Subject: bench-top glue machine for phone shells

Hello,

We lease assembly equipment to contract makers of phone housings. We need a desktop dispensing gantry with four heads and two tables, so that one table is loaded while the heads glue on the other. We would take 150 a year. Units change tenant every few months, are run by new staff in two shifts, and get knocked about between sites.

The shell is 52 x 95 mm and 4 mm deep, with 1 mm walls and small windows in its face. Glue goes round its rim. Staff set down and lift shells with bare fingers. Every needle must cover 500 mm across, 300 mm front to back and 100 mm up and down, at 500, 500 and 250 mm/s, and return to a point within 0.05 mm either way. Each table carries 10 kg, and the heads together 5 kg of added gear.

Glue comes in 30 cc Luer-lock syringes at 5 bar. It must stop cleanly. The next tenant uses another glue, so cleaning has to be quick.

The place on the line is 1,100 mm wide and 850 mm deep, under a lamp rail 920 mm above the bench. That includes the hand pendant, but not loose hoses and cords. Our lift carts take 110 kg. There is 220 V for 1 kW, and air at 0.6 MPa in 8 mm tube. Electrical faults must be repaired where the machine stands. The tenant's line provides the guarding; you provide an emergency stop to ISO 13850.

We can pay about US$9,000 a unit.

We assume you have what any machine builder has in house or nearby: welding, turning, castings, sheet metal, moulding, milling, profiles to order, printing, coating and circuit boards.

Regards,
Equipment purchasing

The designer's answer:

**What the work asks of each axis**

1. I estimate the moving masses, with the brief's payload, at 18 kg for a table, 16 kg for everything that goes across, and 10 kg for everything that goes up and down. At 5 m/s² a table needs 90 N and the cross axis 80 N, plus friction and what rotor and screw take. The vertical axis needs 98 N to hold and about 130 N to lift at 3 m/s².

**Who moves, and who stands still**

2. The bridge is fixed and the tables run under it. A travelling bridge would sweep over the hands that load the second table. Here a loaded fixture comes forward until its back edge is 131 mm in front of the needles.

3. One carriage serves both tables. Their centres are 370 mm apart, and tracing a rim adds 46 mm, so 416 mm of the 500 mm stroke is used. Four separate lifts would need three more motors and drives. One lift carries all four heads, and each head gets a two-axis micrometer stage to trim its needle.

4. Heads and nests have an 80 mm pitch. A pitch of 100 mm would widen each table by 60 mm and, with the gaps beside the tables kept, take the machine from 982 to 1,102 mm, past the limit. At 80 mm there are still about 18 mm between neighbouring heads.

**Fitting 500 mm of travel between the columns**

5. Stroke, saddle (132 mm), buffers with overtravel (2 x 14 mm) and end blocks (2 x 31 mm) add up to 722 mm, in 724 mm between the columns. The motor must therefore lie behind the saddle's path. With the nut at the saddle's middle, the motor would end 56 mm beyond the column's inner face. An arm sets the nut to one side, and the whole drive goes inside the hollow beam. A motor outside the column would be simpler, but would be the first thing hit in transport.

6. The vertical motor hangs beside its screw and drives it by a 1:1 toothed belt. In line, it would stand up in front of the pressure gauges. As built, the unit passes 4 mm under the gauge beam. The needles travel from 96 mm above the shells to 3.5 mm below their top face.

7. The table motors are taller than their units allow, so they sink into windows in bed and deck. This keeps each unit 53 mm high.

**Drives that repeat**

8. Ball screws win over belts, which stretch and need retensioning between tenants. A 10 mm lead at 3,000 rpm gives 500 mm/s; 5 mm gives 250 mm/s. The 200 W motors give 2π x 0.64 N m x 0.85 / 0.010 m = 342 N rated, and three times that at peak. The 100 W vertical motor gives the same through its finer lead, and has a brake.

9. The cross screw is 16 mm thick. Its whirling speed is near 6,000 rpm (15 x 13 mm root x 10⁷ / 570²), twice what it runs at. A matched pair of angular-contact bearings holds each screw's driven end, and the tail bearing floats.

10. All rails are in pairs with four blocks. If all 16 kg hung at the needles, 225 mm ahead of the cross rails, each block would see about 305 N (157 N x 225 / 58 / 2), which is little for 15 mm guides, rated near 7.8 kN a block.

**A frame that a cart can lift**

11. The deck is 9.53 mm aluminium plate on flat bar. Steel of that thickness would add about 21 kg to an estimated 90 kg and use up the carts' whole limit. Castings need patterns and the same milling afterwards, which 150 a year repays poorly. Extruded beds, beam and columns come close to their final shape, which leaves little to mill.

12. The columns bolt to the sides of the base with four M8 and two dowels each. Under 80 N, with its joints taken as rigid, the bridge sways about 0.006 mm (F L³ / 24 E I, with L = 263 mm and I = 158,000 mm⁴).

**Glue that stops, and comes out again**

13. Air pressure on the syringe alone would let thin glue run on, so each head has a needle valve with a PTFE seat. Its spring closes with 47 N, against 14 N from the glue and 12 N of drag. Pilot air lifts it with 0.6 MPa x π/4 x (17² - 8²) = 106 N, against 56 N of spring plus drag. A knurled plug in front opens the passage between seat and needle for cleaning.

14. Vacuum cups hold the shells, so that no clamp covers the rim. A recess lets a finger under each shell.

**Electrics that come to the technician**

15. A cabinet on the bridge would put some 13 kg up high on a machine that is often moved; one on the back, 100 mm deep, would use the whole depth allowance. The room under the deck is free, so the electrics lie there in a drawer that slides 580 mm out to the rear.

16. The stop button opens a safety relay, which drops two contactors in series, the brake and the air. The line's guard switches plug in at the rear panel, in series with the button. The vertical axis's leads rise in the right column, air and valve wiring in the left. One drag chain feeds the carriage and one each table; the heads' air tubes hang in free arcs from the gauge beam.

**Making**

- Side and cross members: sawn flat bar, drilled.
- Beds, beams, columns, nose: extruded 6063. Beds and X beam carry 1 mm of stock where rail seats and shoulders are milled in one set-up.
- Saddles, bearing blocks, most plates: milled 6061. Motor pilot and bearing seat share one set-up in the three blocks that hold both.
- Sheet covers, lids, boxes, drawer: laser-cut, folded where needed, with no tooling of their own.
- Fixtures and nests: milled phenolic laminate, kind to the shells.
- Valves: stainless bodies, spools, plugs and knobs; brass caps.
- Bought: motors, drives, screws, guides, bearings, stages, chains, pneumatics, controls, pendant.

**Assembly**

1. Join rails, cross members, boxes, deck and ledges.
2. Build both table units on the bench, dowel them to the deck, then add tables, chains and fixtures.
3. Complete the beam with its drive. Bolt the left column to the base, the beam to that column, then the right column to both.
4. Add the vertical unit, then the bar with its four heads.
5. Fit gauge beam and nose, slide in the drawer, and connect it on the way.
6. Set the needles and test the stop circuit.

Each table unit's cover is parted in front of the motor. In one piece it would have to slide to some 140 mm behind the machine before it cleared the vacuum hoses at the table's back, and only 100 mm are left there. For service, two screws free the piece over the motor, which lifts off; the 200 W motor then backs 15.5 mm off its coupling and comes out. For greasing, three more screws free the front piece, which slides back from under table and hoses, to about 15 mm behind the machine, and lifts off.

**Check against the brief**

- Travel 500 x 300 x 100 mm: met by strokes of that length.
- Speeds 500, 500 and 250 mm/s: met by lead and motor speed.
- Return within 0.05 mm: to be tested.
- Payloads 10 and 5 kg: to be tested. The rated 342 N exceeds the 130 N above, but friction, rotor and screw are to be added, and the screws' bearings worked out for the 1,025 N peak.
- Width 982 mm, depth about 750 mm, height 826 mm: met, against 1,100, 850 and 920 mm.
- Mass about 90 kg, estimated: to be weighed.
- Supply of 1 kW: to be tested; 700 W of motors and a 150 W supply make 850 W before losses. Air: the 8 mm tube fits; 5 bar on the glue leaves only 0.1 MPa for losses on the way, to be tested.
- Syringes: the 25.4 mm barrel fits its 25.6 mm ring. Clean stop and quick cleaning: to be tested with the tenants' glues.
- Bare-finger loading: to be tested with operators.
- Repair in place: missed where nothing behind the 850 mm place is free. With its drawer out the machine is about 1,330 mm deep. The drawer must come out to the front, where staff need room anyway, with the nose as its face and the rear panel left behind on slack leads; the front rail has to make way for it, so stiffness and tipping must be worked out anew. The piece of cover over a failed table motor lifts off; the rear panel covers the key holes of the motor's two lower screws and needs holes there too, and whether a key then gets in from the 100 mm left behind is to be tried.
- Emergency stop: circuit provided, to be validated to ISO 13850; the button still lacks its yellow background.
- Two shifts, and knocks between sites: not shown. Screw and guide life must be worked out, and carriage and tables need transport locks.
- Price: not costed, and to be shown against US$9,000. Flat bar, extrusions, untooled sheet and two identical table units serve it.

Weak spots, which stay open:

- The drawer needs a level trolley behind the bench, and the drives are unplugged when it is half out. Without the trolley some 13 kg can fall, so full-extension slides with end stops must carry it, at the cost of some width beside the drives.
- After a limit trip at full speed, a table has 5 mm to its buffers. Stopping in 4.5 mm takes about 500 N for the 18 kg alone, before rotor and screw; add these, lengthen the overtravel if the peak thrust falls short, and test it fully loaded.
- The beam's front cover is no handhold: about 6 N at its middle, with its ends taken as hinged, presses it onto the saddle. Ribs must stiffen it.
- Slots and needles can hurt a finger, so the machine must not run outside a guarded line. The line's guard switches plug into the stop circuit, and without them the safety relay stays open. The buyer must say how that guard lets one table be loaded while the other runs.
- If the vertical belt breaks, the motor's brake no longer holds the heads; the screw needs its own.

Open points, not in the model yet:

- Drawer to the front, on its slides: holds up release.
- Panel key holes, yellow background, transport locks, cover ribs, screw brake: likewise.

design.py (build123d, millimetres) builds the pieces and their assembly, and ends with product, the parts list, where each made piece names the folder of its shop programs. Part 1 of 5:

FILE: design.py
"""Desktop glue gantry: four syringe valves on an X-Z carriage, over two Y tables.

The three kinds of axis unit are drawn alike, about their ball screw: x across, y along the stroke, z away from the bed.
"""
import math
from collections import namedtuple
from functools import cache
from itertools import accumulate, pairwise

from build123d import *


PX, NX, PY, NY, PZ, NZ = (1, 0, 0), (-1, 0, 0), (0, 1, 0), (0, -1, 0), (0, 0, 1), (0, 0, -1)
LEFT, RIGHT = SIDES = (-1, 1)
CENTRE = [(0, 0)]


def both(offset, about=0):
    return [about - offset, about + offset]


def row(count, pitch, about=0):
    return [about + (k - (count - 1) / 2) * pitch for k in range(count)]


def grid(firsts, seconds):
    return [(a, b) for a in firsts for b in seconds]


def around(centres, pattern):
    return [(a + da, b + db) for a, b in centres for da, db in pattern]


def bolt_circle(d):
    offset = d / 2 * math.cos(math.radians(45))
    return grid(both(offset), both(offset))


# ---- Stock, threads and fits
THIN, SHEET, PANEL, PLATE, THICK = 1.21, 1.52, 1.9, 3.04, 4.76
PITCH = {3: 0.5, 4: 0.7, 5: 0.8, 6: 1, 8: 1.25}
CORE = {3: 2.5, 4: 3.3, 5: 4.2, 6: 5, 8: 6.8}
CLEAR = {3: 3.4, 4: 4.5, 5: 5.5, 6: 6.6, 8: 9}
HEAD_D = {3: 5.5, 4: 7, 5: 8.5, 6: 10, 8: 13}
SUNK = {m: m + 0.5 for m in HEAD_D}
CLINCH_HOLE, WASHER_T = {3: 4.2, 4: 5.4}, {4: 0.8, 5: 1}
LEAD_IN, SLIP = 0.5, 0.04
EDGE_BREAK = 0.3  # cut at 45 degrees on the edges that a hand meets, and too small to draw
DOWEL_D, DOWEL_PRESS, DOWEL_SLIP, DOWEL_L, SHORT_DOWEL_L = 6, 5.98, 6.02, 20, 12
DOWEL_PILOT, DOWEL_PROUD = 5.8, 4
SLEEVE_D, SLEEVE_PRESS, SLEEVE_SLIP, SLEEVE_L, SLEEVE_PROUD = 8, 7.98, 8.02, 10, 3.5  # a hollow dowel round a screw
SKIM, RAIL_FLOAT = 1, 0.5  # stock on the milled faces of an extrusion; room beside the second rail, which is set from the first

# ---- Base
BASE_W, BASE_D = 724, 620
FOOT_D, FOOT_H = 22, 12
RAIL_T, RAIL_H, CROSS_T, BEARER_H, DECK_T = 19.05, 101.6, 12.7, 31.75, 9.53  # frame of flat bar
RAIL_Z = FOOT_H + PANEL
TRAY_Z, FRAME_Z = RAIL_Z + PANEL, RAIL_Z + RAIL_H
LEDGE_W, DRAWER_FRONT, DRAWER_LIP, DRAWER_PLAY, REAR_FACE = 29, 22, 16, 1, BASE_D + PANEL
DECK_Z = FRAME_Z + DECK_T
DECK_EDGE_R, LAND_W, LAND_DEPTH = 4, 118, 0.5
INNER_W = BASE_W - 2 * RAIL_T
RAIL_X = (BASE_W - RAIL_T) / 2
BEARER_YS = (300, BASE_D - CROSS_T / 2)
FRONT_RAIL_ZS, BEARER_ZS = (35, 95), (91, 107)
FRAME_SCREWS = grid([CROSS_T / 2], FRONT_RAIL_ZS) + grid(BEARER_YS, BEARER_ZS)
DECK_SIDE_YS, DECK_CROSS_XS = (40, 220, 400, 570), both(118) + both(252)
DECK_SCREWS = grid(both(RAIL_X), DECK_SIDE_YS) + grid(DECK_CROSS_XS, (CROSS_T / 2, *BEARER_YS))
TRAY_SCREW_YS, FOOT_YS = (110, 310, 510), (45, 570)
LOOM_HOLE_D, HOSE_HOLE_D, BUSH_GRIP, LOOM_Z = 22, 16, 0.5, 65
FRONT_LOOM_HOLES = grid((180, 310), [78])
REAR_SIDE_ZS, REAR_TOP_SCREWS = (30, 65), grid(both(150), [99])
REAR_SCREWS = grid(both(RAIL_X), REAR_SIDE_ZS) + REAR_TOP_SCREWS
DRAWER_STOP, GLIDES, GLIDE_H, HANDLE_SPAN, HANDLE_Z = [(608, 22)], grid(both(310), [595]), 13, 96, 60
HANDLE_SCREWS = grid(both(HANDLE_SPAN / 2), [HANDLE_Z])

# ---- Nose, as (y, z)
NOSE_TOP, NOSE_TIP, NOSE_CREASE, NOSE_FOOT_Z = (-15, 124), (-51, 73), (-27, 40), 14
NOSE_WALL, NOSE_LIP, NOSE_LIP_ZS, NOSE_SEAM = 3, 6, (38, 100), 3
NOSE_L = BASE_W - 2 * PLATE
NOSE_PORTS = [(-11, 117), (-42.5, 73), (-8, 20)]
NOSE_POST, NOSE_POST_ZS = 15.875, (57, 81)
NOSE_POST_X, NOSE_SCREWS = (NOSE_L - NOSE_POST) / 2, grid([-NOSE_POST / 2], (46, 92))
SLOPE = math.degrees(math.atan2(NOSE_TOP[1] - NOSE_TIP[1], NOSE_TOP[0] - NOSE_TIP[0]))
CONSOLE = Pos(0, *NOSE_TOP) * Rot(SLOPE, 0, 0)
BUTTON_D, BUTTONS = 12, grid(row(7, 31, 180), [-32])
STOP_D, STOP_AT = 22, [(314, -30)]
SOCKET_AT, SOCKET_WINDOW = (308, 27), (20, 11.4, 2.5)  # D-sub 9, IEC 60807
JACK_POSTS, JACK_POST_H, JACK_POST_STUD = grid(both(12.5), [0]), 4.8, 6
SOCKET_SCREWS = around([SOCKET_AT], JACK_POSTS)

# ---- Columns, from their inner front edge
BRIDGE_Y, COLUMN_T, COLUMN_D, COLUMN_ZS = 500, 28, 100, (14, 650)
COLUMN_WALL, DUCT_FACE, DUCT_END, COLUMN_VOID = 6, 3, 37, (58, 82)  # hollows
DUCT_LEG, DUCT_SCREWS = (4, 13), grid([8.5], (140, 360, 600))
BOLT_YS = (45, 90)
COLUMN_BOLTS, COLUMN_DOWELS = grid(BOLT_YS, (35, 95)), grid(BOLT_YS, [LOOM_Z])
DUCT_Y, DUCT_EXIT_Z = 25, 494
COLUMNS = {side: Pos(side * BASE_W / 2, BRIDGE_Y, 0) for side in SIDES}

# ---- Gauge beam, from the middle of its lower front edge
GAUGE_BEAM = Pos(0, BRIDGE_Y, COLUMN_ZS[1])
BRIDGE_W, GAUGE_H = BASE_W + 2 * COLUMN_T, 90
GAUGE_L, GAUGE_WALL, GAUGE_LIP = BRIDGE_W - 2 * PLATE, 3, (6, 12)
GAUGE_PORTS = [(62, 6), (22, 84), (72, 84)]
COLUMN_XS = both((BASE_W + COLUMN_T) / 2)
PANEL_SCREWS = grid(row(3, 367), (6.5, 83.5))
DIALS = grid(row(8, 87), [37])
GAUGES, GAUGE_D, REGULATORS, REGULATOR_D = DIALS[0::2], 38, DIALS[1::2], 28
TUBE_EXIT, DUCT_TOP = (-2, 46), (COLUMN_XS[0], DUCT_Y)
MANIFOLD_AT, MANIFOLD_L, MANIFOLD_SCREWS, SOLENOID_XS = (-130, 40), 168, grid(both(78), [0]), row(8, 18)

# ---- Boxes: width, length and height of the folded tray
Tray = namedtuple("Tray", "w l h")
BOX_LIP, LID_INSET, LID_SCREW_INSET, CORNER_GAP = 14, 2, 8, 0.5
SIDE_BOX, SELECTOR_BOX = Tray(80, 120, 59), Tray(86, 144, 44)
SIDE_BOX_Y, SIDE_BOX_Z = 65, 68
SIDE_BOXES = {side: Pos(side * (BASE_W + SIDE_BOX.w) / 2, SIDE_BOX_Y, SIDE_BOX_Z) for side in SIDES}
SIDE_BOX_SCREWS, BOX_LOOM_AT = grid(both(38), [34]), [(0, 16)]
START_D, START_AT, HOSE_EXIT = 19, [(0, 21)], [(0, 22)]
TOGGLE_D, VACUUM_TOGGLES = 6, grid(both(17), (-20, 22))
BRANCH_SIZE, BRANCH_SCREWS = (16, 44, 14), grid([0], both(17))
SELECTOR_X, SELECTOR_BACK = 114, 54
SELECTOR = GAUGE_BEAM * Plane((SELECTOR_X, SELECTOR_BACK, GAUGE_H + SELECTOR_BOX.w / 2), x_dir=NZ, z_dir=NY).location
SELECTOR_SCREWS, SELECTOR_LOOM = grid(both(45), [16]), [(0, 16)]
HEAD_TOGGLES, HEAD_LAMPS = grid([0], row(4, 33)), grid([20], row(4, 33))

# ---- Pendant, from the middle of its lower rear edge
PENDANT_X, PENDANT_LEAN = 494, 16
PENDANT = Pos(PENDANT_X, 18, 111) * Rot(-PENDANT_LEAN, 0, 0)
PENDANT_L, PENDANT_T, PENDANT_HEAD_W, PENDANT_GRIP_W, PENDANT_WAIST = 178, 28, 92, 76, 100
SCREEN_SIZE, SCREEN_Z, KEYS = (66, 50), 141, grid(row(4, 14), row(6, 14, 52))
CRADLE_W, CRADLE_H, CRADLE_ARM_ZS, CRADLE_ARM_W, CRADLE_FLANGE, CRADLE_NOTCH = 72, 165, (-14, 30), 14, 27, 34  # cradle
CRADLE_LIP_W, CRADLE_LIP_H, CRADLE_PLAY, CRADLE_BRACE_Z, CRADLE_WEB = 8, 20, 0.8, 60, 7
CRADLE_SCREWS = grid([17], (-7, 11))
CRADLE_X = BASE_W / 2 + SIDE_BOX.w - PENDANT_X

# ---- Catalogue parts of the axes
Guide = namedtuple("Guide", "rail_w rail_h pitch m sunk block_w block_l height gap holes thread")
EG15 = Guide(15, 12.5, 60, 4, 5.3, 34, 57, 24, 4.5, grid(both(13), both(13)), 6)
MG12 = Guide(12, 8, 25, 3, 4.5, 27, 35, 13, 3, grid(both(10), both(7.5)), 3.5)
Bearing = namedtuple("Bearing", "bore shoulder outer width")
B608, B6000, B7001 = Bearing(8, 12.5, 22, 7), Bearing(10, 15.1, 26, 8), Bearing(12, 17, 28, 8)
Spindle = namedtuple("Spindle", "d fixed tail lock end nut flange flats nut_l nut_holes m throat cap cap_holes")
S12 = Spindle(12, B608, B608, 8, 6, 24, 40, 30, 32, bolt_circle(32), 4, 18, (38, 31), grid(both(13), both(10)))
S16 = Spindle(16, B7001, B6000, 8, 10, 28, 50, 40, 32, bolt_circle(38), 5, 23, (36, 36), grid(both(13), both(13)))
NUT_FLANGE_T, BEARING_PROUD, JOURNAL_GRIP, BALL_BAND, RACE_DEPTH = 10, 0.4, 0.006, 2, 0.6
NUT_FLOAT = 0.5  # room in its bore, so that a ball nut lines up with its screw before its flange is tightened
Motor = namedtuple("Motor", "square length pilot shaft shaft_l flange m holes plugs")
SERVO_60 = Motor(60, 70, 50, 14, 30, 7, 5, bolt_circle(70), (25, 56))
SERVO_40 = Motor(40, 95, 30, 8, 25, 7, 4, bolt_circle(46)[::3], (50, 82))
MOTOR_PLUG, COUPLING_D, COUPLING_L, COUPLING_AT = 10, 32, 26, 9
SUPPORT_T, LANTERN_L, SHAFT_SLOT, SCREW_END = 18, 50, 16, 19
MOTOR_PULL = COUPLING_AT + COUPLING_L + SERVO_60.shaft_l - LANTERN_L + 0.5
BUFFER_D, BUFFER_L, BUFFER_M, BUFFER_STUD, SENSOR_WALL = 12, 8, 4, 6, 5
# A sensor trips 1 mm past each end of a stroke; from full speed X and Y then stop in 4.5 mm and Z in 1 mm, short of the buffers.
TRIP, OVERTRAVEL, Z_OVERTRAVEL, FLAG_W = 1, 6, 4, 22
SENSOR_LEAD = TRIP + FLAG_W / 2
HOUSING_W, HOUSING_ZS, HOUSING_AT = 40, (-15, 17), 11
HOUSING_SCREWS = grid(both(16), (-27, -17))
FLAG_SCREWS, FLAG_DROP, SENSOR_SCREWS, SENSOR_EAR = grid(both(6), [0]), 32, grid(both(12), [0]), 3

# ---- Y units
Y_STROKE, Y_LEAD, Y_CENTRE, Y_AXIS_H = 300, 10, 185, 20
Y_UNITS = [Pos(side * Y_CENTRE, 0, DECK_Z - LAND_DEPTH + Y_AXIS_H) for side in SIDES]
Y_W, Y_L, Y_TOP, Y_SLOT = 116, 600, 33, (10.5, 21.5)
Y_WALL, Y_FLOOR, Y_SEAT, Y_TROUGH_W, Y_RIB_X = 2.5, -16, -12, 56, 48
Y_END_T, Y_BOSS_T = 3, 12
Y_RAIL_X, Y_RAIL_L, Y_RAIL_AT, Y_BLOCK_Y = 37.5, 440, 236, 30
Y_RAIL_SCREWS = grid(both(Y_RAIL_X), row(8, EG15.pitch, Y_RAIL_AT))
Y_SADDLE_L, Y_SADDLE_W, Y_WING_T, Y_HUMP, Y_RISER_W, Y_RISER_Z = 118, 140, 8, (88, 28), 10, 36
Y_SADDLE_Z = Y_SEAT + EG15.height
Y_SADDLE_AT = Y_END_T + Y_BOSS_T + BUFFER_L + OVERTRAVEL + Y_SADDLE_L / 2
Y_BLOCKS = grid(both(Y_RAIL_X), both(Y_BLOCK_Y))
Y_FRONT_BUFFERS, Y_REAR_BUFFERS, Y_FLAG_AT = grid(both(9), [22.5]), grid(both(24), [22.5]), (0, 20)
Y_SNOUT_W, Y_SNOUT_ZS, Y_WEB_YS, Y_EAR_W, Y_EAR_T, Y_EAR_X = 38, (-15, 16), (-4, 1), 89, 13, 38
Y_FIXED_AT = Y_SADDLE_AT + Y_STROKE + Y_SADDLE_L / 2 + OVERTRAVEL + BUFFER_L - Y_WEB_YS[1]
Y_EAR_SCREWS, Y_EAR_DOWELS = grid(both(Y_EAR_X), (9, 42)), grid(both(Y_EAR_X), [25])
Y_TAIL_AT, TAIL_POCKET = 14, 10
Y_WELL_W, Y_WELL_YS, Y_WELL_R = 64, (453, 598), 4.5  # the motor sinks through bed and deck
Y_END_SCREWS, Y_END_SUNK = grid(both(21), [Y_END_T + Y_BOSS_T / 2]), 9.5
Y_POST_X, Y_POST_W, Y_POST_L, Y_POST_SUNK = 39, 11.6, 18, 15.5
Y_SEAM, Y_SEAM_LAND, Y_SEAM_SCREWS = Y_FIXED_AT + 20, (10, 26), grid(both(22), [15])  # the cover is parted on top of the bearing block
Y_POST_SCREWS = grid(both(Y_POST_X), [585])
Y_COVER_SCREWS = [(0, Y_END_T + Y_BOSS_T / 2), *around([(0, Y_FIXED_AT)], Y_SEAM_SCREWS), *grid(both(Y_POST_X), [594])]
Y_BED_SCREWS, Y_DOWELS = grid(both(20), (160, 290, 420)), grid([0], (60, 380))
Y_DOWEL_SLOT = 9  # the front dowel places the bed; the rear one, in a slot of this length, only aims it
Y_SENSORS = grid(both(Y_STROKE / 2 + SENSOR_LEAD, Y_SADDLE_AT + Y_STROKE / 2), [Y_FLAG_AT[1] - FLAG_DROP])
Y_SENSOR_HOLES, SENSOR_HOLE_D = [(Y_W / 2 + 8, y + 30) for y, _ in Y_SENSORS], 12

# ---- Tables, from the middle of their underside
TABLES = [unit * Pos(0, 87, Y_RISER_Z) for unit in Y_UNITS]
TABLE_SIZE, VACUUM_T, FIXTURE_SIZE = (312, 170, 12), 20, (306, 164, 25)
RISER_SCREWS = grid(both((Y_SADDLE_W - Y_RISER_W) / 2), both(45))
RISER_DOWELS = grid(both((Y_SADDLE_W - Y_RISER_W) / 2), [0])
TABLE_SCREWS, TABLE_DOWELS = (around([(0, Y_SADDLE_AT - TABLES[0].position.Y)], holes) for holes in (RISER_SCREWS, RISER_DOWELS))
VACUUM_SCREWS, FIXTURE_SCREWS, FIXTURE_DOWELS = grid(both(140), both(45)), grid(both(80), both(66)), grid(both(143), [0])
FIXTURE_ENTRY = 3  # of its dowels, so short that a tilted fixture does not wedge
FIXTURE_SLOT = 9  # the left dowel places the fixture; the right one, in a slot of this length, lets the laminate swell
HEAD_PITCH, NEST_Y = 80, 12
NESTS = grid(row(4, HEAD_PITCH), [NEST_Y])
SHELL_SIZE, SHELL_WALL, SHELL_R, SHELL_WINDOWS = (52, 95, 4), 1, 6, [(-12, 34), (10, 26)]
NEST_T, NEST_POCKET, NEST_SCREWS = 11.5, (57, 100, 7), grid([0], both(32))
NEST_SIZE = [size - 2 * SHELL_WALL - 0.2 for size in SHELL_SIZE[:2]]
NEST_SUNK, NEST_SLIP = 1.5, 0.06  # a close seat in the pocket's floor places each nest
NEST_LEAD_IN, NEST_KEY_D, NEST_NOTCH = 1.5, 8, 5
FINGER_AT, FINGER_SIZE, FINGER_NECK, FINGER_DEPTH, RELIEF = -62, (32, 16), (40, 18), 12, (14, 50)
CUP_D, CUP_STEM, CUP_PROUD, PORT_M = 20, 8, 0.4, 10
VACUUM_Z = TABLE_SIZE[2]
FIXTURE_Z = VACUUM_Z + VACUUM_T
NEST_Z = FIXTURE_Z + FIXTURE_SIZE[2] - NEST_POCKET[2] - NEST_SUNK

# ---- X unit
X_STROKE, X_LEAD, X_POSE, X_AXIS_Y, X_AXIS_Z = 500, 10, 110, 578, 428
X_UNIT = Plane((0, X_AXIS_Y, X_AXIS_Z), x_dir=NZ, z_dir=NY).location
X_W, X_FACE, X_COVER_T, X_GROOVES = 100, X_AXIS_Y - BRIDGE_Y, 4, row(4, 20)
X_BACK, X_FLOOR, X_LIP, X_SEAT, X_WALL, X_GAP = -35, -31, 31, 39, 4, 36
X_PAD, X_PAD_W = -30, 34
X_PORTS = grid(both(41), [X_FACE - y for y in BOLT_YS])
X_RAIL_X, X_RAIL_L, X_BLOCK_Y = 29, 660, 37
X_RAIL_SCREWS = grid(both(X_RAIL_X), row(11, EG15.pitch))
X_BLOCKS = grid(both(X_RAIL_X), both(X_BLOCK_Y))
X_SADDLE_L, X_SADDLE_W, X_SADDLE_T, X_RISER_W, X_RISER_Z = 132, 124, 10, 11, 91
X_SADDLE_Z = X_SEAT + EG15.height
X_RISER_SCREWS = grid(both((X_SADDLE_W - X_RISER_W) / 2), both(56))
X_RISER_DOWELS = grid(both((X_SADDLE_W - X_RISER_W) / 2), [0])
X_END_SIZE, X_END_SUNK, X_END_SCREWS, X_COVER_SCREWS = (72.6, 31), 7, grid(both(X_RAIL_X), [12]), grid(row(3, 20), [23])
X_ENDS = [Rot(0, 0, turn) * Pos(0, (X_STROKE + X_SADDLE_L) / 2 + OVERTRAVEL + BUFFER_L, 0) for turn in (180, 0)]
X_BUFFERS, X_FLAG_AT = grid(both(20), [67.5]), (0, 70)
X_SENSOR_AT = (X_STROKE / 2 + SENSOR_LEAD, X_FLAG_AT[1] - FLAG_DROP)
X_NUT_AT, X_ARM_BOSS, X_ARM_FIN, X_ARM_SCREWS = -83, (48, -21, 29), (22, 102, 33), grid([0], row(3, 30, -25))
X_LIMIT_AT, X_LIMIT_M, X_LIMIT_GAP = [(0, X_NUT_AT - NUT_FLANGE_T - X_STROKE / 2 - TRIP)], 8, 1.6  # senses the nut's flange
X_TAIL_AT, X_FIXED_AT, X_TAIL_SIZE = -352.5, 226, (44, 10, (X_PAD, 20))
X_PAST_TAIL = 0  # the screw ends flush with its tail bearing, clear of the column
X_MOTOR_AT, X_TAIL_Y = X_FIXED_AT + LANTERN_L, X_TAIL_AT - B6000.width / 2
X_FOOT_XS, X_FOOT_YS = both(11), (-SUPPORT_T / 2, 20)
X_FOOT_DOWELS = grid([0], (X_TAIL_Y, *(X_FIXED_AT + y for y in X_FOOT_YS)))
X_FOOT_SCREWS = around(X_FOOT_DOWELS, grid(X_FOOT_XS, [0]))
KEY_HOLE_D, KEY_HOLES = 8, grid(both(8, COUPLING_AT + COUPLING_L / 2), [-12])  # for the coupling's key
HATCH_W, HATCH_OPENING, HATCH_FROM, HATCH_SCREWS = 94, 66, 255, grid(both(40), (262, 346))
X_LOOM_AT = (326, 575)

# ---- Drag chains: of the links that lie flat, the first stay still; the bend takes `turns` hinges, and rolls `way` as the axis advances
Chain = namedtuple("Chain", "axis moves foot still flat turns way")
CHAIN_LINKS, CHAIN_PITCH, CHAIN_W, CHAIN_H, CHAIN_WALL, CHAIN_PIN, CHAIN_PLAY = 21, 28, 36, 20, 2, 6, 0.1
CHAIN_SEAT, CHAIN_FLOOR, CHAIN_SCREWS, CHAIN_PAD = -10.5, -7.5, grid(both(7), [CHAIN_PITCH / 2]), 20
CHAIN_SWING, Y_CHAIN_X, X_CHAIN_Y = (-0.5, 40), 278, 590
Y_CHAINS = [Chain(f"y{k + 1}", f"table {k + 1}", Pos(side * Y_CHAIN_X, 218, DECK_Z - CHAIN_SEAT), 8, 9, 4.5, 1) for k, side in enumerate(SIDES)]
X_CHAIN = Chain("x", "carriage", Pos(100, X_CHAIN_Y, X_AXIS_Z + X_W / 2 - CHAIN_SEAT) * Rot(0, 0, 90), 5, 8, 6.5, -1)
CHAINS = [*Y_CHAINS, X_CHAIN]
TABLE_BACKS = [table * Pos(side * (Y_CHAIN_X - Y_CENTRE), TABLE_SIZE[1] / 2, 0) for side, table in zip(SIDES, TABLES)]

# ---- Z unit, from its lower end
Z_STROKE, Z_LEAD, Z_HEADROOM, Z_AXIS_Y, Z_BOTTOM = 100, 5, 4, 452, 338
Z_UNIT = Plane((X_POSE, Z_AXIS_Y, Z_BOTTOM), x_dir=PX, z_dir=NY).location
Z_W, Z_L, Z_FACE, Z_BACK, Z_END_T = 90, 308, 32, -23, 18
Z_WALL, Z_FLOOR, Z_SEAT, Z_RIB = 2, -18, 4, (22, 34)
Z_RAIL_X, Z_RAIL_L, Z_BLOCK_Y = 28.5, 240, 42.5
Z_SADDLE_L, Z_SADDLE_W, Z_SADDLE_T, Z_RISER_W, Z_RISER_Z = 120, 114, 10, 11, 34
Z_SADDLE_Z = Z_SEAT + MG12.height
Z_BED_L = Z_STROKE + Z_SADDLE_L + 2 * (Z_OVERTRAVEL + BUFFER_L)
Z_HEAD_AT, Z_RAIL_AT = Z_END_T + Z_BED_L, Z_END_T + Z_BED_L / 2
Z_FIXED_AT, Z_TAIL_AT = Z_HEAD_AT + Z_END_T, Z_END_T - 1
Z_SADDLE_AT = Z_HEAD_AT - BUFFER_L - Z_OVERTRAVEL - Z_HEADROOM - Z_SADDLE_L / 2
Z_RAIL_SCREWS = grid(both(Z_RAIL_X), row(10, MG12.pitch, Z_RAIL_AT))
Z_BLOCKS = grid(both(Z_RAIL_X), both(Z_BLOCK_Y))
Z_PORTS, Z_BED_SCREWS = grid(both(sum(Z_RIB) / 2), [-11]), grid(both(15), (50, 140, 230))
Z_RISER_SCREWS, Z_RISER_DOWELS = (grid(both((Z_SADDLE_W - Z_RISER_W) / 2), ys) for ys in (row(4, 23, 20.5), [-2.5]))
Z_BUFFERS, Z_FLAG_AT, Z_COVER_XS = grid(both(9), [22]), (20.5, 24), both(20)
Z_SENSORS = grid(both(Z_STROKE / 2 + SENSOR_LEAD, Z_RAIL_AT + Z_FLAG_AT[0])[::-1], [Z_FLAG_AT[1] - FLAG_DROP])
Z_COVER_SCREWS = grid(Z_COVER_XS, (Z_END_T / 2, Z_FIXED_AT - Z_END_T / 2))
PULLEY_TEETH, BELT_PITCH, BELT_L, BELT_W, BELT_T = 20, 3, 174, 6, 1.3
PULLEY_D = PULLEY_TEETH * BELT_PITCH / math.pi - 0.76
PULLEY_AT, PULLEY_HUB = Z_FIXED_AT + 8.5, 5.5
Z_MOTOR_Z, TENSION_XS, BELT_TAKE_UP = -(BELT_L - PULLEY_TEETH * BELT_PITCH) / 2, both(32), 3
Z_CAP_T, Z_CAP_LEG, FINGER_GAP, Z_CAP_SCREWS = 4, 11, 8, grid(both(39), [2])
HOOD_BACK, HOOD_FROM, HOOD_NOTCH = -88, 180, (-72, 8, 28)
HOOD_INNER_W = Z_W - 2 * THIN
CARRIAGE_T, CARRIAGE_Y = 12, X_AXIS_Z - Z_BOTTOM
HOOD_SCREW_Z, HOOD_SCREW_YS = Z_BACK - CARRIAGE_T / 2, (197, Z_FIXED_AT - Z_END_T / 2)
HOOD_BACK_SCREWS, HOOD_WINDOW = grid(both(32), HOOD_SCREW_YS[1:]), ((25, 214), 50, 16)

# ---- Heads, from where needle and valve axes cross
SLIDE_T, SLIDE_YS, BAR_SIZE, BAR_Z = 8, (-122, 73), (316, 10, 76), 440
BAR_SCREWS, BAR_DOWELS = grid(both(40), (2, 28)), grid(both(50), [22])
NEEDLE_Y, VALVE_Z = 300, 370
HEADS = [Pos(x, NEEDLE_Y, VALVE_Z) for x in row(4, HEAD_PITCH, X_POSE)]
BAR_FACE = Z_AXIS_Y - Z_RISER_Z - SLIDE_T - BAR_SIZE[1] - NEEDLE_Y
STAGE_W, STAGE_T, STAGE_Z, STAGE_FACE = 40, 40, 82, BAR_FACE - THICK
STAGE_BASE_T, STAGE_TABLE_T, DEPTH_TRIM = 10, 8, 2
PITCH_TRIM, PITCH_SCREWS, NUT_TRACK = 20, grid([-29], (40, 58)), (7.4, 4.5)
GUIDE_PINS, GUIDE_PIN_L, GUIDE_GROOVE = grid((-30, 13), [STAGE_Z]), 8, (DOWEL_D + SLIP, 4)
STAGE_SCREWS, STAGE_TABLE_SCREWS = grid([0], both(12, STAGE_Z)), grid(both(16), both(16, STAGE_Z))
HOLDER_W, HOLDER_YS, HOLDER_ZS, HOLDER_LUG, HOLDER_SCREWS, HEIGHT_TRIM = 24, (35, 45), (-14, 120), (56, 8), grid([0], (34, 53)), 6
BLOCK_W, BLOCK_ZS, BLOCK_LIP, BLOCK_SUNK, JACK_AT = 42, (26, 104), 3, 5, [(0, 50)]
SYRINGE_D, SYRINGE_L, SYRINGE_Y, SYRINGE_Z = 25.4, 118.5, 6, 13.5  # 30 cc barrel with a Luer tip, ISO 80369-7
RING_D, RING_BORE, RING_T, RING_Z = 36, 25.6, 12, 85
RING_SCREWS, INLET = grid(both(5), [RING_Z]), [(0, SYRINGE_Y)]
VALVE_H, VALVE_FRONT, VALVE_SCREWS = 26, -16, [(-8.5, -9.5), (8.5, 9.5)]
JACK_L, THUMB_L, NEEDLE_HUB, NEEDLE_TIP, LUER_SOCKET = 30, 8, -18, -36, 3.96

# ---- Needle valve, along y from the front
PLUG_D, PLUG_T, PLUG_AT, PLUG_M, PLUG_THREAD, PLUG_RELIEF = 22, 6, VALVE_FRONT - 1.6, 10, 7, (8.6, 2)
PLUG_FLOOR, PLUG_TIP, FACE_SEAL, DRIFT_WAY, GLUE_WAY, PLAY = -4, -0.9, (5.1, 0.75), 2.5, 1.6, 0.1
SEAT_D, SEAT_GRIP, SEAT_YS, SEAT_BORE, SEAT_MOUTH, CONE_ANGLE = 5.5, 0.08, (1.5, 4.5), 1.2, 2.8, 60
TAPER, SEAL_LEAD_IN = 2 * math.tan(math.radians(CONE_ANGLE / 2)), 0.8
SPOOL_D, ROD_D, PISTON_D, ROD_BORE_FROM, CYLINDER_YS = 6, 8, 17, 13, (19.5, 27.5)
TIP_D, NECK_D, STEM_FROM, ROD_FROM, PISTON_YS, SPOOL_END, VALVE_STROKE = 1.3, 3.2, 7.5, 14.5, (21, 25.5), 37.5, 1.5
SPOOL_GROOVE, ROD_GROOVE, PISTON_GROOVE = (4.3, 1.3, 9), (6.3, 1.3, 16), (14.5, 2, sum(PISTON_YS) / 2)
SPOOL_TIP, CONE_END = (SEAT_YS[1] + (d - SEAT_MOUTH) / TAPER for d in (TIP_D, NECK_D))
WEEP_Y, PILOT_X, PILOT_Y, PILOT_WAY = 14, -7, 15.5, 2
CAP_M, CAP_THREAD_YS, CAP_BOSS_D, CAP_POCKET_D, CAP_FLOOR, CAP_BORE_FROM, CAP_END, CAP_FLATS = 20, (30, 34.8), 16, 12, 41.5, 46, 54, 14
CAP_VENT_D, CAP_VENT_L, CAP_VENT_AT = 1.6, CAP_END - CAP_FLOOR + 1.5, [(0, -CAP_POCKET_D / 2)]  # reaches past the spring's end coil
KNOB_D, KNOB_T, KNOB_M, KNOB_PITCH, KNOB_PIN_D, KNOB_SHOULDER, KNOB_GROOVE = 14, 5, 5, 0.5, 4, 47.8, (*ROD_GROOVE[:2], 49.3)
KNOB_AT, KNOB_TIP = CAP_END + VALVE_STROKE, SPOOL_END + VALVE_STROKE
THROTTLE_H, THROTTLE_REACH = 11, 18

# ---- Electrics in the drawer: size and place
Unit = namedtuple("Unit", "size places")
EAR, EAR_T = 10, 3.5
DRIVES = Unit((140, 130, 40), grid(row(4, 168), [385]))
SUPPLY = Unit((159, 97, 30), [(-240, 235)])
TERMINALS = Unit((30, 70, 25), [(-122, 235)])
CONTACTOR = Unit((45, 58, 57), [(-60, 235), (10, 545)])
SAFETY_RELAY = Unit((99, 114, 23), [(40, 235)])
MAINS_FILTER = Unit((52, 56, 30), [(-90, 530)])
EJECTORS = Unit((22, 80, 36), grid(both(280), [130]))
AIR_BLOCK = Unit((36, 50, 44), [(250, 560)])
EARTH_BAR, EARTH_WAYS = Unit((112, 12, 14), [(-250, 545)]), row(12, 9)
FLOOR_UNITS = (DRIVES, SUPPLY, TERMINALS, CONTACTOR, SAFETY_RELAY, MAINS_FILTER, EJECTORS, AIR_BLOCK, EARTH_BAR)
UNIT_SCREWS = [p for unit in FLOOR_UNITS for p in around(unit.places, grid(both((unit.size[0] + EAR) / 2), [0]))]
EARTH_AT, DECK_EARTH_AT, BOND_AT, BEAM_EARTH_AT, COLUMN_EARTH_AT = (-200, 590), (-Y_CENTRE, 438), (-25, -22), (0, 180), (90, 190)
LUG_L, LUG_T, LOCK_WASHER_T = 16, 0.8, 0.5
TRAY_VENTS, REAR_VENTS, VENT = grid(row(12, 10, -170), [90]), grid(row(10, 10, -250), [52]), (50, 4)
BOARD_SIZE, BOARD_HOLES, STANDOFF_L = (160, 110, 1.6), grid(row(3, 75), both(50)), 10
IO_BOARD_AT, MOTION_BOARD_AT = (10, 100), (190, 228)
BOARD_SCREWS = around([IO_BOARD_AT, MOTION_BOARD_AT], BOARD_HOLES)
BOARD_Z = RAIL_Z + STANDOFF_L
FAN_AT, FAN_SIZE, FAN_SCREWS = (110, 50), (60, 15), grid(both(25), both(25))
INLET_AT, INLET_WINDOW, INLET_SCREWS = (-90, 48), (48, 28), grid([0], both(20))  # IEC 60320 C14
BULKHEAD_AT, BULKHEAD_D = (250, 40), 14
GUARD_AT, GUARD_D, GUARD_L = (-168, 52), 16, 18  # socket for the line's guard switches
AIR_SET_AT, AIR_SET_W, AIR_SET_EAR, AIR_SET_SCREWS = (190, 72), 40, 2, grid(both(27), [0])


# ================================================================ Features
def on(face, level, points=CENTRE):
    """Places on the face that looks toward `face` at that level; each place's z points out of the face."""
    axis = [abs(v) for v in face].index(1)
    return [Plane((*p[:axis], level, *p[axis:]), x_dir=PY if axis == 0 else PX, z_dir=face).location for p in points]


def on_sides(width, points):
    return on(NX, -width / 2, points) + on(PX, width / 2, points)


def within(frames, places):
    return [frame * place for frame in frames for place in places]


def along(*distances):
    return [Pos(0, y, 0) for y in distances]


def span(size):
    return sorted(size) if isinstance(size, (tuple, list)) else both(size / 2)


def block(x, y, z, mode=Mode.ADD):
    """A box; each size is a width about zero, or (from, to)."""
    spans = [span(size) for size in (x, y, z)]
    with Locations(tuple((a + b) / 2 for a, b in spans)):
        Box(*(b - a for a, b in spans), mode=mode)


def prism(sketch, axis, length, mode=Mode.ADD):
    """Extrudes a sketch drawn in the other two coordinates along an axis."""
    start, end = span(length)
    plane = {PX: Plane.YZ.offset(start), PY: Plane.XZ.offset(-start), PZ: Plane.XY.offset(start)}[axis]
    extrude(plane * sketch, amount=end - start, dir=axis, mode=mode)


def outline(*corners):
    """A polygon; a corner's third number is its radius."""
    if sum(a[0] * b[1] - a[1] * b[0] for a, b in zip(corners, corners[1:] + corners[:1])) < 0:
        corners = corners[::-1]
    with BuildSketch() as sketch:
        Polygon(*(c[:2] for c in corners), align=None)
        for x, y, radius in (c for c in corners if len(c) == 3):
            fillet(sketch.vertices().sort_by_distance((x, y, 0))[0], radius)
    return sketch.sketch


def symmetric(*half):
    return outline(*half, *((-c[0], *c[1:]) for c in reversed(half)))


def pads(points, width, height, radius=0):
    with BuildSketch() as sketch:
        with Locations(*points):
            RectangleRounded(width, height, radius) if radius else Rectangle(width, height)
    return sketch.sketch


def slots(points, length, width, turn=0):
    with BuildSketch() as sketch:
        with Locations(*points):
            SlotOverall(length, width, rotation=turn)
    return sketch.sketch


def discs(points, d):
    with BuildSketch() as sketch:
        with Locations(*points):
            Circle(d / 2)
    return sketch.sketch


def hexagon(across_flats):
    with BuildSketch() as sketch:
        RegularPolygon(across_flats / 2, 6, major_radius=False)
    return sketch.sketch


def beside(line, distance):
    """The corners of an open line, moved that far to its left."""
    points = [Vector(p) for p in line]
    normals = [Vector(PZ).cross(b - a).normalized() for a, b in zip(points, points[1:])]
    moved = [p + (m + n) * (distance / (1 + m.dot(n))) for p, m, n in zip(points, normals[:1] + normals, normals + normals[-1:])]
    return [(p.X, p.Y) for p in moved]


def folded(thickness, *outside):
    """The section of a sheet whose outside follows these corners anticlockwise; the inner radius is one thickness."""
    def bent(line, radius):
        return [line[0], *((*p, radius) for p in line[1:-1]), line[-1]]
    return outline(*bent(outside, 2 * thickness), *bent(beside(outside, thickness), thickness)[::-1])


def turned(places, *rim, mode=Mode.ADD):
    """A round body at each place, through (diameter, z) of its rim."""
    corners = [(0, rim[0][1]), *((d / 2, z) for d, z in rim if d), (0, rim[-1][1])]
    with BuildPart(mode=Mode.PRIVATE) as body:
        revolve(Plane.XZ * outline(*corners), Axis.Z)
    with Locations(*places):
        add(body.part, mode=mode)


def stepped(places, start, *steps, mode=Mode.ADD):
    """A shaft from z = start; each step is (diameter, the z where it ends)."""
    starts = [start, *(z for _, z in steps)]
    turned(places, *(p for (d, z), z0 in zip(steps, starts) for p in ((d, z0), (d, z))), mode=mode)


def drilled(places, d, depth):
    stepped(places, 0, (d, -depth), mode=Mode.SUBTRACT)


def tapped(places, m, depth):
    stepped(places, 0, (m, -depth), (CORE[m], -depth - 2 * PITCH[m]), mode=Mode.SUBTRACT)


def counterbored(places, m, depth, sunk=None):
    stepped(places, 0, (HEAD_D[m] + 1, -(sunk or SUNK[m])), (CLEAR[m], -depth), mode=Mode.SUBTRACT)


def countersunk(places, m, depth):
    turned(places, (2.24 * m, 0), (CLEAR[m], (CLEAR[m] - 2.24 * m) / 2), (CLEAR[m], -depth), mode=Mode.SUBTRACT)


def seat(places, d, depth):
    """An H7 bore with its lead-in."""
    turned(places, (d + 2 * LEAD_IN, 0), (d, -LEAD_IN), (d, -depth), mode=Mode.SUBTRACT)


def dowel_hole(places, depth=DOWEL_PROUD + 1):
    """A blind reamed hole that slips over a dowel."""
    seat(places, DOWEL_SLIP, depth)
    drilled(places, DOWEL_PILOT, depth + 0.5)


def sleeved_thread(places, m, depth):
    """A tapped hole with the seat of a hollow dowel at its mouth."""
    sunk = SLEEVE_L - SLEEVE_PROUD + 0.5
    tapped(places, m, depth)
    seat(places, SLEEVE_PRESS, sunk)
    turned(places, (SLEEVE_PRESS, -sunk), (0, -sunk - 0.3 * SLEEVE_PRESS), mode=Mode.SUBTRACT)


def rail_lands(rail_x, guide, inner, level):
    """The milled seats of a pair of rails, each (x of the open side, x of the shoulder, z); the first rail lies against its shoulder."""
    shoulder = rail_x + guide.rail_w / 2
    return [(-inner, -shoulder, level), (inner, shoulder + RAIL_FLOAT, level)]


def milled_lands(lands, length):
    for start, end, level in lands:
        block((start, end), length, (level, level + 3 * SKIM), Mode.SUBTRACT)


def at(frame, *point):
    return (frame * Pos(*point)).position


def chain_bends(chain, travel=0):
    """The angle at each link's pin; the bend rolls on by half the axis's travel."""
    start = chain.flat + chain.way * travel / 2 / CHAIN_PITCH
    return [180 / chain.turns * max(0, min(k + 1, start + chain.turns) - max(k, start)) for k in range(CHAIN_LINKS)]


def chain_links(chain):
    return list(accumulate(chain_bends(chain)[1:], lambda link, bend: link * Pos(0, CHAIN_PITCH, 0) * Rot(bend, 0, 0), initial=chain.foot))


def chain_head(chain):
    return chain_links(chain)[-1] * Rot(0, 180, 0)


def chain_bodies(chain):
    return ["frame"] * chain.still + [f"{chain.axis} chain link {k}" for k in range(chain.still, CHAIN_LINKS - 1)] + [chain.moves]


UPRIGHT, AXIAL = on(PZ, 0), on(PY, 0)


# ================================================================ Base
def side_rail(side):
    outer, inner = (side, 0, 0), (-side, 0, 0)
    face, bridge, box = side * RAIL_T / 2, [(BRIDGE_Y, 0)], [(SIDE_BOX_Y, SIDE_BOX_Z)]
    with BuildPart() as rail:
        block(RAIL_T, (0, BASE_D), (RAIL_Z, FRAME_Z))
        tapped(on(PZ, FRAME_Z, grid([0], DECK_SIDE_YS)), 4, 12)
        tapped(on(NZ, RAIL_Z, grid([0], TRAY_SCREW_YS)) + on(PY, BASE_D, grid([0], REAR_SIDE_ZS)), 4, 10)
        tapped(on(NZ, RAIL_Z, grid([0], FOOT_YS)), 8, 14)
        counterbored(on(outer, face, FRAME_SCREWS), 5, RAIL_T)
        drilled(on(outer, face, around(bridge, COLUMN_BOLTS)), 8, RAIL_T)
        seat(on(outer, face, around(bridge, COLUMN_DOWELS)), DOWEL_PRESS, RAIL_T)
        drilled(on(outer, face, around(bridge, [(DUCT_Y, LOOM_Z)])), LOOM_HOLE_D, RAIL_T)
        drilled(on(inner, -face, around(box, SIDE_BOX_SCREWS)), CLEAR[4], RAIL_T)
        drilled(on(inner, -face, around(box, BOX_LOOM_AT)), HOSE_HOLE_D, RAIL_T)
        drilled(on(outer, face, DRAWER_STOP), 5, RAIL_T)
        tapped(on(NY, 0, grid([side * (NOSE_POST_X - RAIL_X)], NOSE_POST_ZS)), 4, 11)
    return rail.part


def make_left_rail():
    return side_rail(LEFT)


def make_right_rail():
    return side_rail(RIGHT)


def make_front_rail():
    with BuildPart() as rail:
        block(INNER_W, CROSS_T, (RAIL_Z, FRAME_Z))
        tapped(on(PZ, FRAME_Z, grid(DECK_CROSS_XS, [0])), 4, 12)
        tapped(on_sides(INNER_W, grid([0], FRONT_RAIL_ZS)), 5, 13)
        drilled(on(PY, CROSS_T / 2, FRONT_LOOM_HOLES), LOOM_HOLE_D, CROSS_T)
    return rail.part


def make_deck_bearer():
    with BuildPart() as bearer:
        block(INNER_W, CROSS_T, (FRAME_Z - BEARER_H, FRAME_Z))
        tapped(on(PZ, FRAME_Z, grid(DECK_CROSS_XS, [0])), 4, 12)
        tapped(on_sides(INNER_W, grid([0], BEARER_ZS)), 5, 13)
        drilled(on(PY, CROSS_T / 2, REAR_TOP_SCREWS), 4, CROSS_T)
    return bearer.part


def under_chain_ends(*ends):
    return within(ends, on(PZ, CHAIN_SEAT, CHAIN_SCREWS))


def deck_blank():
    wells = grid(both(Y_CENTRE), [sum(Y_WELL_YS) / 2])
    with BuildPart() as blank:
        block(BASE_W, (0, BASE_D), (-DECK_T, 0))
        prism(pads(wells, Y_WELL_W, Y_WELL_YS[1] - Y_WELL_YS[0], Y_WELL_R), PZ, (-DECK_T, 0), Mode.SUBTRACT)
        drilled(on(PZ, 0, around(grid(both(Y_CENTRE), [0]), Y_SENSOR_HOLES)), SENSOR_HOLE_D, DECK_T)
        drilled(on(PZ, 0, [X_LOOM_AT]), LOOM_HOLE_D, DECK_T)
    return blank.part


def make_deck():
    """The Y beds lie on two lands, milled in one plane and left bare."""
    units, blank = grid(both(Y_CENTRE), [0]), deck_blank()
    motor_screws = around(grid(both(Y_CENTRE), [Y_AXIS_H - LAND_DEPTH]), SERVO_60.holes[::2])
    with BuildPart() as deck:
        add(blank)
        fillet(deck.faces().sort_by(Axis.Z)[-1].outer_wire().edges().filter_by(Axis.Y), DECK_EDGE_R)
        for x in both(Y_CENTRE):
            block(both(LAND_W / 2, x), (0, BASE_D), (-LAND_DEPTH, 0), Mode.SUBTRACT)
        countersunk(on(PZ, 0, DECK_SCREWS), 4, DECK_T)
        drilled(on(PZ, 0, around(units, Y_BED_SCREWS) + [DECK_EARTH_AT]), 4, DECK_T)
        drilled(on(PZ, 0, around(units, Y_END_SCREWS)), 5, DECK_T)
        seat(on(PZ, -LAND_DEPTH, around(units, Y_DOWELS)), DOWEL_PRESS, DECK_T)
        drilled(under_chain_ends(*(Pos(0, 0, -DECK_Z) * chain.foot for chain in Y_CHAINS)), 3, DECK_T)
        drilled(on(PY, BASE_D, motor_screws), CLEAR[5], BASE_D - Y_WELL_YS[1])  # for the key of the motors' lower screws
    return deck.part


def make_ledge():
    with BuildPart() as ledge:
        prism(pads([((RAIL_T - LEDGE_W) / 2, BASE_D / 2)], LEDGE_W, BASE_D, 2), PZ, PANEL)
        drilled(on(PZ, PANEL / 2, grid([0], TRAY_SCREW_YS)), CLEAR[4], PANEL)
        drilled(on(PZ, PANEL / 2, grid([0], FOOT_YS)), CLEAR[8], PANEL)
    return ledge.part


def make_drawer():
    """Floor and rear panel in one; it slides out backward with all the electrics, on the ledges and its two glides, until its lip meets the stop screws."""
    wall = (BASE_D, REAR_FACE)
    with BuildPart() as drawer:
        prism(folded(PANEL, (DRAWER_FRONT, RAIL_Z + DRAWER_LIP), (DRAWER_FRONT, RAIL_Z), (REAR_FACE, RAIL_Z), (REAR_FACE, DECK_Z)), PX, INNER_W - 2 * DRAWER_PLAY)
        prism(symmetric((BASE_W / 2, RAIL_Z + 8, 2), (BASE_W / 2, DECK_Z, DECK_EDGE_R)), PY, wall)
        prism(slots(TRAY_VENTS, *VENT, 90), PZ, (RAIL_Z, TRAY_Z), Mode.SUBTRACT)
        drilled(on(PZ, TRAY_Z, UNIT_SCREWS + [EARTH_AT]) + on(PY, REAR_FACE, around([AIR_SET_AT], AIR_SET_SCREWS)), CLINCH_HOLE[4], PANEL)
        drilled(on(PZ, TRAY_Z, BOARD_SCREWS) + on(PY, REAR_FACE, around([INLET_AT], INLET_SCREWS)), CLINCH_HOLE[3], PANEL)
        prism(slots(REAR_VENTS + around([FAN_AT], grid(row(6, 7), [0])), *VENT, 90), PY, wall, Mode.SUBTRACT)
        prism(pads([INLET_AT], *INLET_WINDOW, 2), PY, wall, Mode.SUBTRACT)
        drilled(on(PY, REAR_FACE, REAR_SCREWS + HANDLE_SCREWS + around([FAN_AT], FAN_SCREWS)) + on(PZ, TRAY_Z, GLIDES), CLEAR[4], PANEL)
        drilled(on(PY, REAR_FACE, [BULKHEAD_AT]), BULKHEAD_D + 0.3, PANEL)
        drilled(on(PY, REAR_FACE, [GUARD_AT]), GUARD_D + 0.3, PANEL)
    return drawer.part


def nose_section():
    top, foot = NOSE_TOP[1], NOSE_FOOT_Z
    skin = [(-NOSE_LIP, top), NOSE_TOP, NOSE_TIP, NOSE_CREASE, (NOSE_CREASE[0], foot), (-NOSE_LIP, foot)]
    with BuildSketch() as section:
        add(outline((0, top - NOSE_SEAM), (-NOSE_SEAM, top), *((*p, 2) for p in skin[1:-1]), (0, foot)))
        add(outline(*beside(skin, NOSE_WALL)), mode=Mode.SUBTRACT)
        with Locations((0, sum(NOSE_LIP_ZS) / 2)):
            Rectangle(3 * NOSE_LIP, NOSE_LIP_ZS[1] - NOSE_LIP_ZS[0], mode=Mode.SUBTRACT)
        with Locations(*NOSE_PORTS):
            Circle(5.5)
    return section.sketch


def socket_window():
    with BuildPart() as window:
        prism(pads([SOCKET_AT], *SOCKET_WINDOW), PY, (NOSE_CREASE[0], NOSE_CREASE[0] + NOSE_WALL))
    return window.part


def make_nose():
    with BuildPart() as nose:
        prism(nose_section(), PX, NOSE_L)
        tapped(on_sides(NOSE_L, NOSE_PORTS), 4, 10)
        drilled(within([CONSOLE], on(PZ, 0, BUTTONS)), BUTTON_D + 0.2, NOSE_WALL)
        drilled(within([CONSOLE], on(PZ, 0, STOP_AT)), STOP_D + 0.5, NOSE_WALL)
        add(socket_window(), mode=Mode.SUBTRACT)
        drilled(on(NY, NOSE_CREASE[0], SOCKET_SCREWS), 3, NOSE_WALL)
    return nose.part


def make_nose_cheek():
    corners = (NOSE_TOP, NOSE_TIP, NOSE_CREASE, (NOSE_CREASE[0], NOSE_FOOT_Z))
    with BuildPart() as cheek:
        prism(outline((0, NOSE_TOP[1]), *((*p, 2) for p in corners), (0, NOSE_FOOT_Z)), PX, PLATE)
        drilled(on(PX, PLATE / 2, NOSE_PORTS + NOSE_SCREWS), CLEAR[4], PLATE)
    return cheek.part


def make_nose_post():
    """Stands between the nose's lips; with two screws out of each cheek, the nose pulls off forward with its buttons."""
    with BuildPart() as post:
        block(NOSE_POST, (-NOSE_POST, 0), (NOSE_LIP_ZS[0] + 0.5, NOSE_LIP_ZS[1] - 0.5))
        drilled(on(NY, -NOSE_POST, grid([0], NOSE_POST_ZS)), CLEAR[4], NOSE_POST)
        drilled(on(PX, NOSE_POST / 2, NOSE_SCREWS), 4, NOSE_POST)
    return post.part


# ================================================================ Bridge
def column_section(side):
    middle, hollow = side * COLUMN_T / 2, COLUMN_T - 2 * COLUMN_WALL
    with BuildSketch() as section:
        add(pads([(middle, (DUCT_FACE + COLUMN_D) / 2)], COLUMN_T, COLUMN_D - DUCT_FACE, 0.5))
        add(pads([(middle, 0)], hollow, 2 * DUCT_END, 1.5), mode=Mode.SUBTRACT)
        add(pads([(middle, sum(COLUMN_VOID) / 2)], hollow, COLUMN_VOID[1] - COLUMN_VOID[0], 3), mode=Mode.SUBTRACT)
    return section.sketch


BEAM_BOLTS = [(X_FACE - z, X_AXIS_Z - x) for x, z in X_PORTS]

def column(side):
    """Its joint faces, bolt seats and earth point are masked in coating, as are the side rails', so that the bridge is clamped metal to metal."""
    outer, inner, face = (side, 0, 0), (-side, 0, 0), side * COLUMN_T
    with BuildPart() as post:
        prism(column_section(side), PZ, COLUMN_ZS)
        counterbored(on(outer, face, COLUMN_BOLTS), 8, COLUMN_T)
        counterbored(on(outer, face, BEAM_BOLTS), 6, COLUMN_T)
        seat(on(inner, 0, COLUMN_DOWELS), DOWEL_SLIP, COLUMN_T)
        seat(on(inner, 0, BEAM_BOLTS[::3]), SLEEVE_SLIP, SLEEVE_PROUD + 1)
        countersunk(on(outer, face, DUCT_SCREWS), 3, COLUMN_WALL)
        tapped(on(PZ, COLUMN_ZS[1], grid([face / 2], BOLT_YS)), 5, 15)
        drilled(on(inner, 0, grid([DUCT_Y], (LOOM_Z, DUCT_EXIT_Z) if side == RIGHT else [LOOM_Z])), LOOM_HOLE_D, COLUMN_WALL)
        if side == RIGHT:
            tapped(on(inner, 0, [COLUMN_EARTH_AT]), 4, 8)
            drilled(on(outer, face, [(X_FACE - z, X_AXIS_Z - x) for x, z in SERVO_60.holes[1::2]]), CLEAR[6], COLUMN_T)  # for the key of the X motor's screws
    return post.part


def make_left_column():
    return column(LEFT)


def make_right_column():
    return column(RIGHT)


def duct_cover_section():
    edge, (leg, reach) = COLUMN_T / 2 - COLUMN_WALL - 0.15, DUCT_LEG
    return symmetric((COLUMN_T / 2, 0, 1.5), (COLUMN_T / 2, DUCT_FACE), (edge, DUCT_FACE), (edge, reach, 1), (edge - leg, reach, 1), (edge - leg, DUCT_FACE, 1))


def make_duct_cover():
    with BuildPart() as cover:
        prism(duct_cover_section(), PZ, COLUMN_ZS)
        drilled(on(PX, COLUMN_T / 2, DUCT_SCREWS), 3, COLUMN_T)
    return cover.part


def gauge_beam_section():
    front, lip, wall, back = PANEL, PANEL + GAUGE_LIP[0], GAUGE_WALL, COLUMN_D - GAUGE_WALL
    lower = [(back, wall, 1), (lip, wall, 1), (lip, GAUGE_LIP[1], 1), (front, GAUGE_LIP[1]), (front, 0), (COLUMN_D, 0, 2)]
    with BuildSketch() as section:
        add(outline(*lower, *((y, GAUGE_H - z, *r) for y, z, *r in reversed(lower))))
        with Locations(*GAUGE_PORTS):
            Circle(4.5)
    return section.sketch


def under_selector(points):
    return [(SELECTOR_X + y, SELECTOR_BACK - z) for y, z in points]


def make_gauge_beam():
    bolts = grid(COLUMN_XS, BOLT_YS)
    with BuildPart() as beam:
        prism(gauge_beam_section(), PX, GAUGE_L)
        tapped(on_sides(GAUGE_L, GAUGE_PORTS), 4, 10)
        drilled(on(NY, PANEL, PANEL_SCREWS), 4, GAUGE_LIP[0])
        drilled(on(NZ, 0, bolts), CLEAR[5], GAUGE_WALL)
        drilled(on(NZ, 0, [DUCT_TOP]), HOSE_HOLE_D, GAUGE_WALL)
        drilled(on(PZ, GAUGE_H, bolts), 10, GAUGE_WALL)  # for the driver
        drilled(on(PZ, GAUGE_H, [TUBE_EXIT]), LOOM_HOLE_D, GAUGE_WALL)
        drilled(on(PZ, GAUGE_H, under_selector(SELECTOR_SCREWS)), CLEAR[4], GAUGE_WALL)
        drilled(on(NZ, 0, under_selector(SELECTOR_SCREWS)), 10, GAUGE_WALL)  # for the driver
        drilled(on(PZ, GAUGE_H, under_selector(SELECTOR_LOOM)), HOSE_HOLE_D, GAUGE_WALL)
        drilled(on(PY, COLUMN_D, around([MANIFOLD_AT], MANIFOLD_SCREWS)), CLEAR[4], GAUGE_WALL)
    return beam.part


def make_gauge_panel():
    with BuildPart() as panel:
        prism(pads([(0, GAUGE_H / 2)], BRIDGE_W, GAUGE_H, 1), PY, (0, PANEL))
        drilled(on(NY, 0, PANEL_SCREWS), CLEAR[4], PANEL)
        drilled(on(NY, 0, GAUGES), GAUGE_D + 0.3, PANEL)
        drilled(on(NY, 0, REGULATORS), REGULATOR_D + 0.3, PANEL)
    return panel.part


def make_gauge_end_cap():
    with BuildPart() as cap:
        prism(outline((PANEL, 0), (COLUMN_D, 0, 2), (COLUMN_D, GAUGE_H, 2), (PANEL, GAUGE_H)), PX, PLATE)
        drilled(on(PX, PLATE / 2, GAUGE_PORTS), CLEAR[4], PLATE)
    return cap.part


# ================================================================ Boxes and brackets
def lid_screws(tray):
    return [(x, y) for y in both(tray.l / 2 - LID_SCREW_INSET) for x in both(tray.w / 2 - LID_SCREW_INSET - 2)]


def folded_tray(tray):
    """Four walls folded up from the floor; the end walls carry a lip for the lid, the side walls close the corners."""
    w, l, h, bend = tray.w / 2, tray.l / 2, tray.h, 2 * THIN
    prism(folded(THIN, (BOX_LIP - l, h), (-l, h), (-l, 0), (l, 0), (l, h), (l - BOX_LIP, h)), PX, tray.w - 2 * bend)
    prism(folded(THIN, (-w, h), (-w, 0), (w, 0), (w, h)), PY, tray.l - 2 * bend)
    for side in SIDES:
        block((side * w, side * (w - THIN)), tray.l, (2 * bend, h))
        block(tray.w - bend - 2 * CORNER_GAP, (side * l, side * (l - THIN)), (2 * bend, h - 2 * bend))
    drilled(on(PZ, h, lid_screws(tray)), CLINCH_HOLE[3], THIN)


def tray_lid(tray):
    prism(pads(CENTRE, tray.w - LID_INSET, tray.l - 2 * LID_INSET, 4), PZ, (0, SHEET))
    drilled(on(PZ, SHEET, lid_screws(tray)), CLEAR[3], SHEET)


CRADLE_SEATS = within([PENDANT], on(PX, CRADLE_X, CRADLE_SCREWS))


def side_box(side):
    inner, face = (-side, 0, 0), -side * SIDE_BOX.w / 2
    with BuildPart() as box:
        folded_tray(SIDE_BOX)
        drilled(on(inner, face, SIDE_BOX_SCREWS), CLINCH_HOLE[4], THIN)
        drilled(on(inner, face, BOX_LOOM_AT) + on(PY, SIDE_BOX.l / 2, HOSE_EXIT), HOSE_HOLE_D, THIN)
        drilled(on(NY, -SIDE_BOX.l / 2, START_AT), START_D + 0.3, THIN)
        drilled(on(NZ, 0, BRANCH_SCREWS), CLEAR[3], THIN)
        if side == RIGHT:
            drilled(within([SIDE_BOXES[RIGHT].inverse()], CRADLE_SEATS), CLINCH_HOLE[4], THIN)
    return box.part


def make_left_box():
    return side_box(LEFT)


def make_right_box():
    return side_box(RIGHT)


def make_side_box_lid():
    with BuildPart() as lid:
        tray_lid(SIDE_BOX)
        drilled(on(PZ, SHEET, VACUUM_TOGGLES), TOGGLE_D + 0.3, SHEET)
    return lid.part


def make_selector_box():
    with BuildPart() as box:
        folded_tray(SELECTOR_BOX)
        drilled(on(PX, SELECTOR_BOX.w / 2, SELECTOR_SCREWS), CLINCH_HOLE[4], THIN)
        drilled(on(PX, SELECTOR_BOX.w / 2, SELECTOR_LOOM), HOSE_HOLE_D, THIN)
    return box.part


def make_selector_lid():
    with BuildPart() as lid:
        tray_lid(SELECTOR_BOX)
        drilled(on(PZ, SHEET, HEAD_TOGGLES + HEAD_LAMPS), TOGGLE_D + 0.3, SHEET)
    return lid.part


def make_pendant_cradle():
    """The pendant drops in from above, behind two lips beside its keys."""
    half, root, high, front = CRADLE_W / 2, CRADLE_X + CRADLE_ARM_W, CRADLE_ARM_ZS[1], -PENDANT_T - CRADLE_PLAY - PLATE
    with BuildPart() as cradle:
        prism(folded(PLATE, (front, CRADLE_LIP_H), (front, -PLATE), (PLATE, -PLATE), (PLATE, CRADLE_H)), PX, CRADLE_W)
        prism(folded(PLATE, (CRADLE_X, CRADLE_FLANGE), (CRADLE_X, 0), (root, 0)), PZ, CRADLE_ARM_ZS)
        prism(outline((root, 7), (-half, 7), (-half, CRADLE_BRACE_Z), (CRADLE_X + 7, high), (root, high)), PY, (0, PLATE))
        block(CRADLE_W - 2 * CRADLE_LIP_W, (front, front + 3 * PLATE), (-PLATE, CRADLE_LIP_H), Mode.SUBTRACT)
        block(CRADLE_NOTCH, (front, -CRADLE_WEB), (-PLATE, 0), Mode.SUBTRACT)  # takes the plug, which keeps the pendant from sliding off sideways
        drilled(on(NX, CRADLE_X, CRADLE_SCREWS), CLEAR[4], PLATE)
    return cradle.part


Y_BRACKET_SCREWS = grid(both(10), [TABLE_SIZE[2] / 2])


def make_y_chain_bracket():
    head = TABLE_BACKS[0].inverse() * chain_head(Y_CHAINS[0])
    _, reach, rise = at(head, 0, (CHAIN_PITCH - CHAIN_PAD) / 2, CHAIN_SEAT)
    with BuildPart() as bracket:
        prism(folded(PANEL, (reach, rise), (0, rise), (0, 0)), PX, CHAIN_W)
        drilled(on(NY, 0, Y_BRACKET_SCREWS), CLEAR[4], PANEL)
        drilled(under_chain_ends(head), CLINCH_HOLE[3], PANEL)
    return bracket.part


X_BRACKET_Y = chain_head(X_CHAIN).position.Z + CHAIN_SEAT - PANEL - Z_BOTTOM
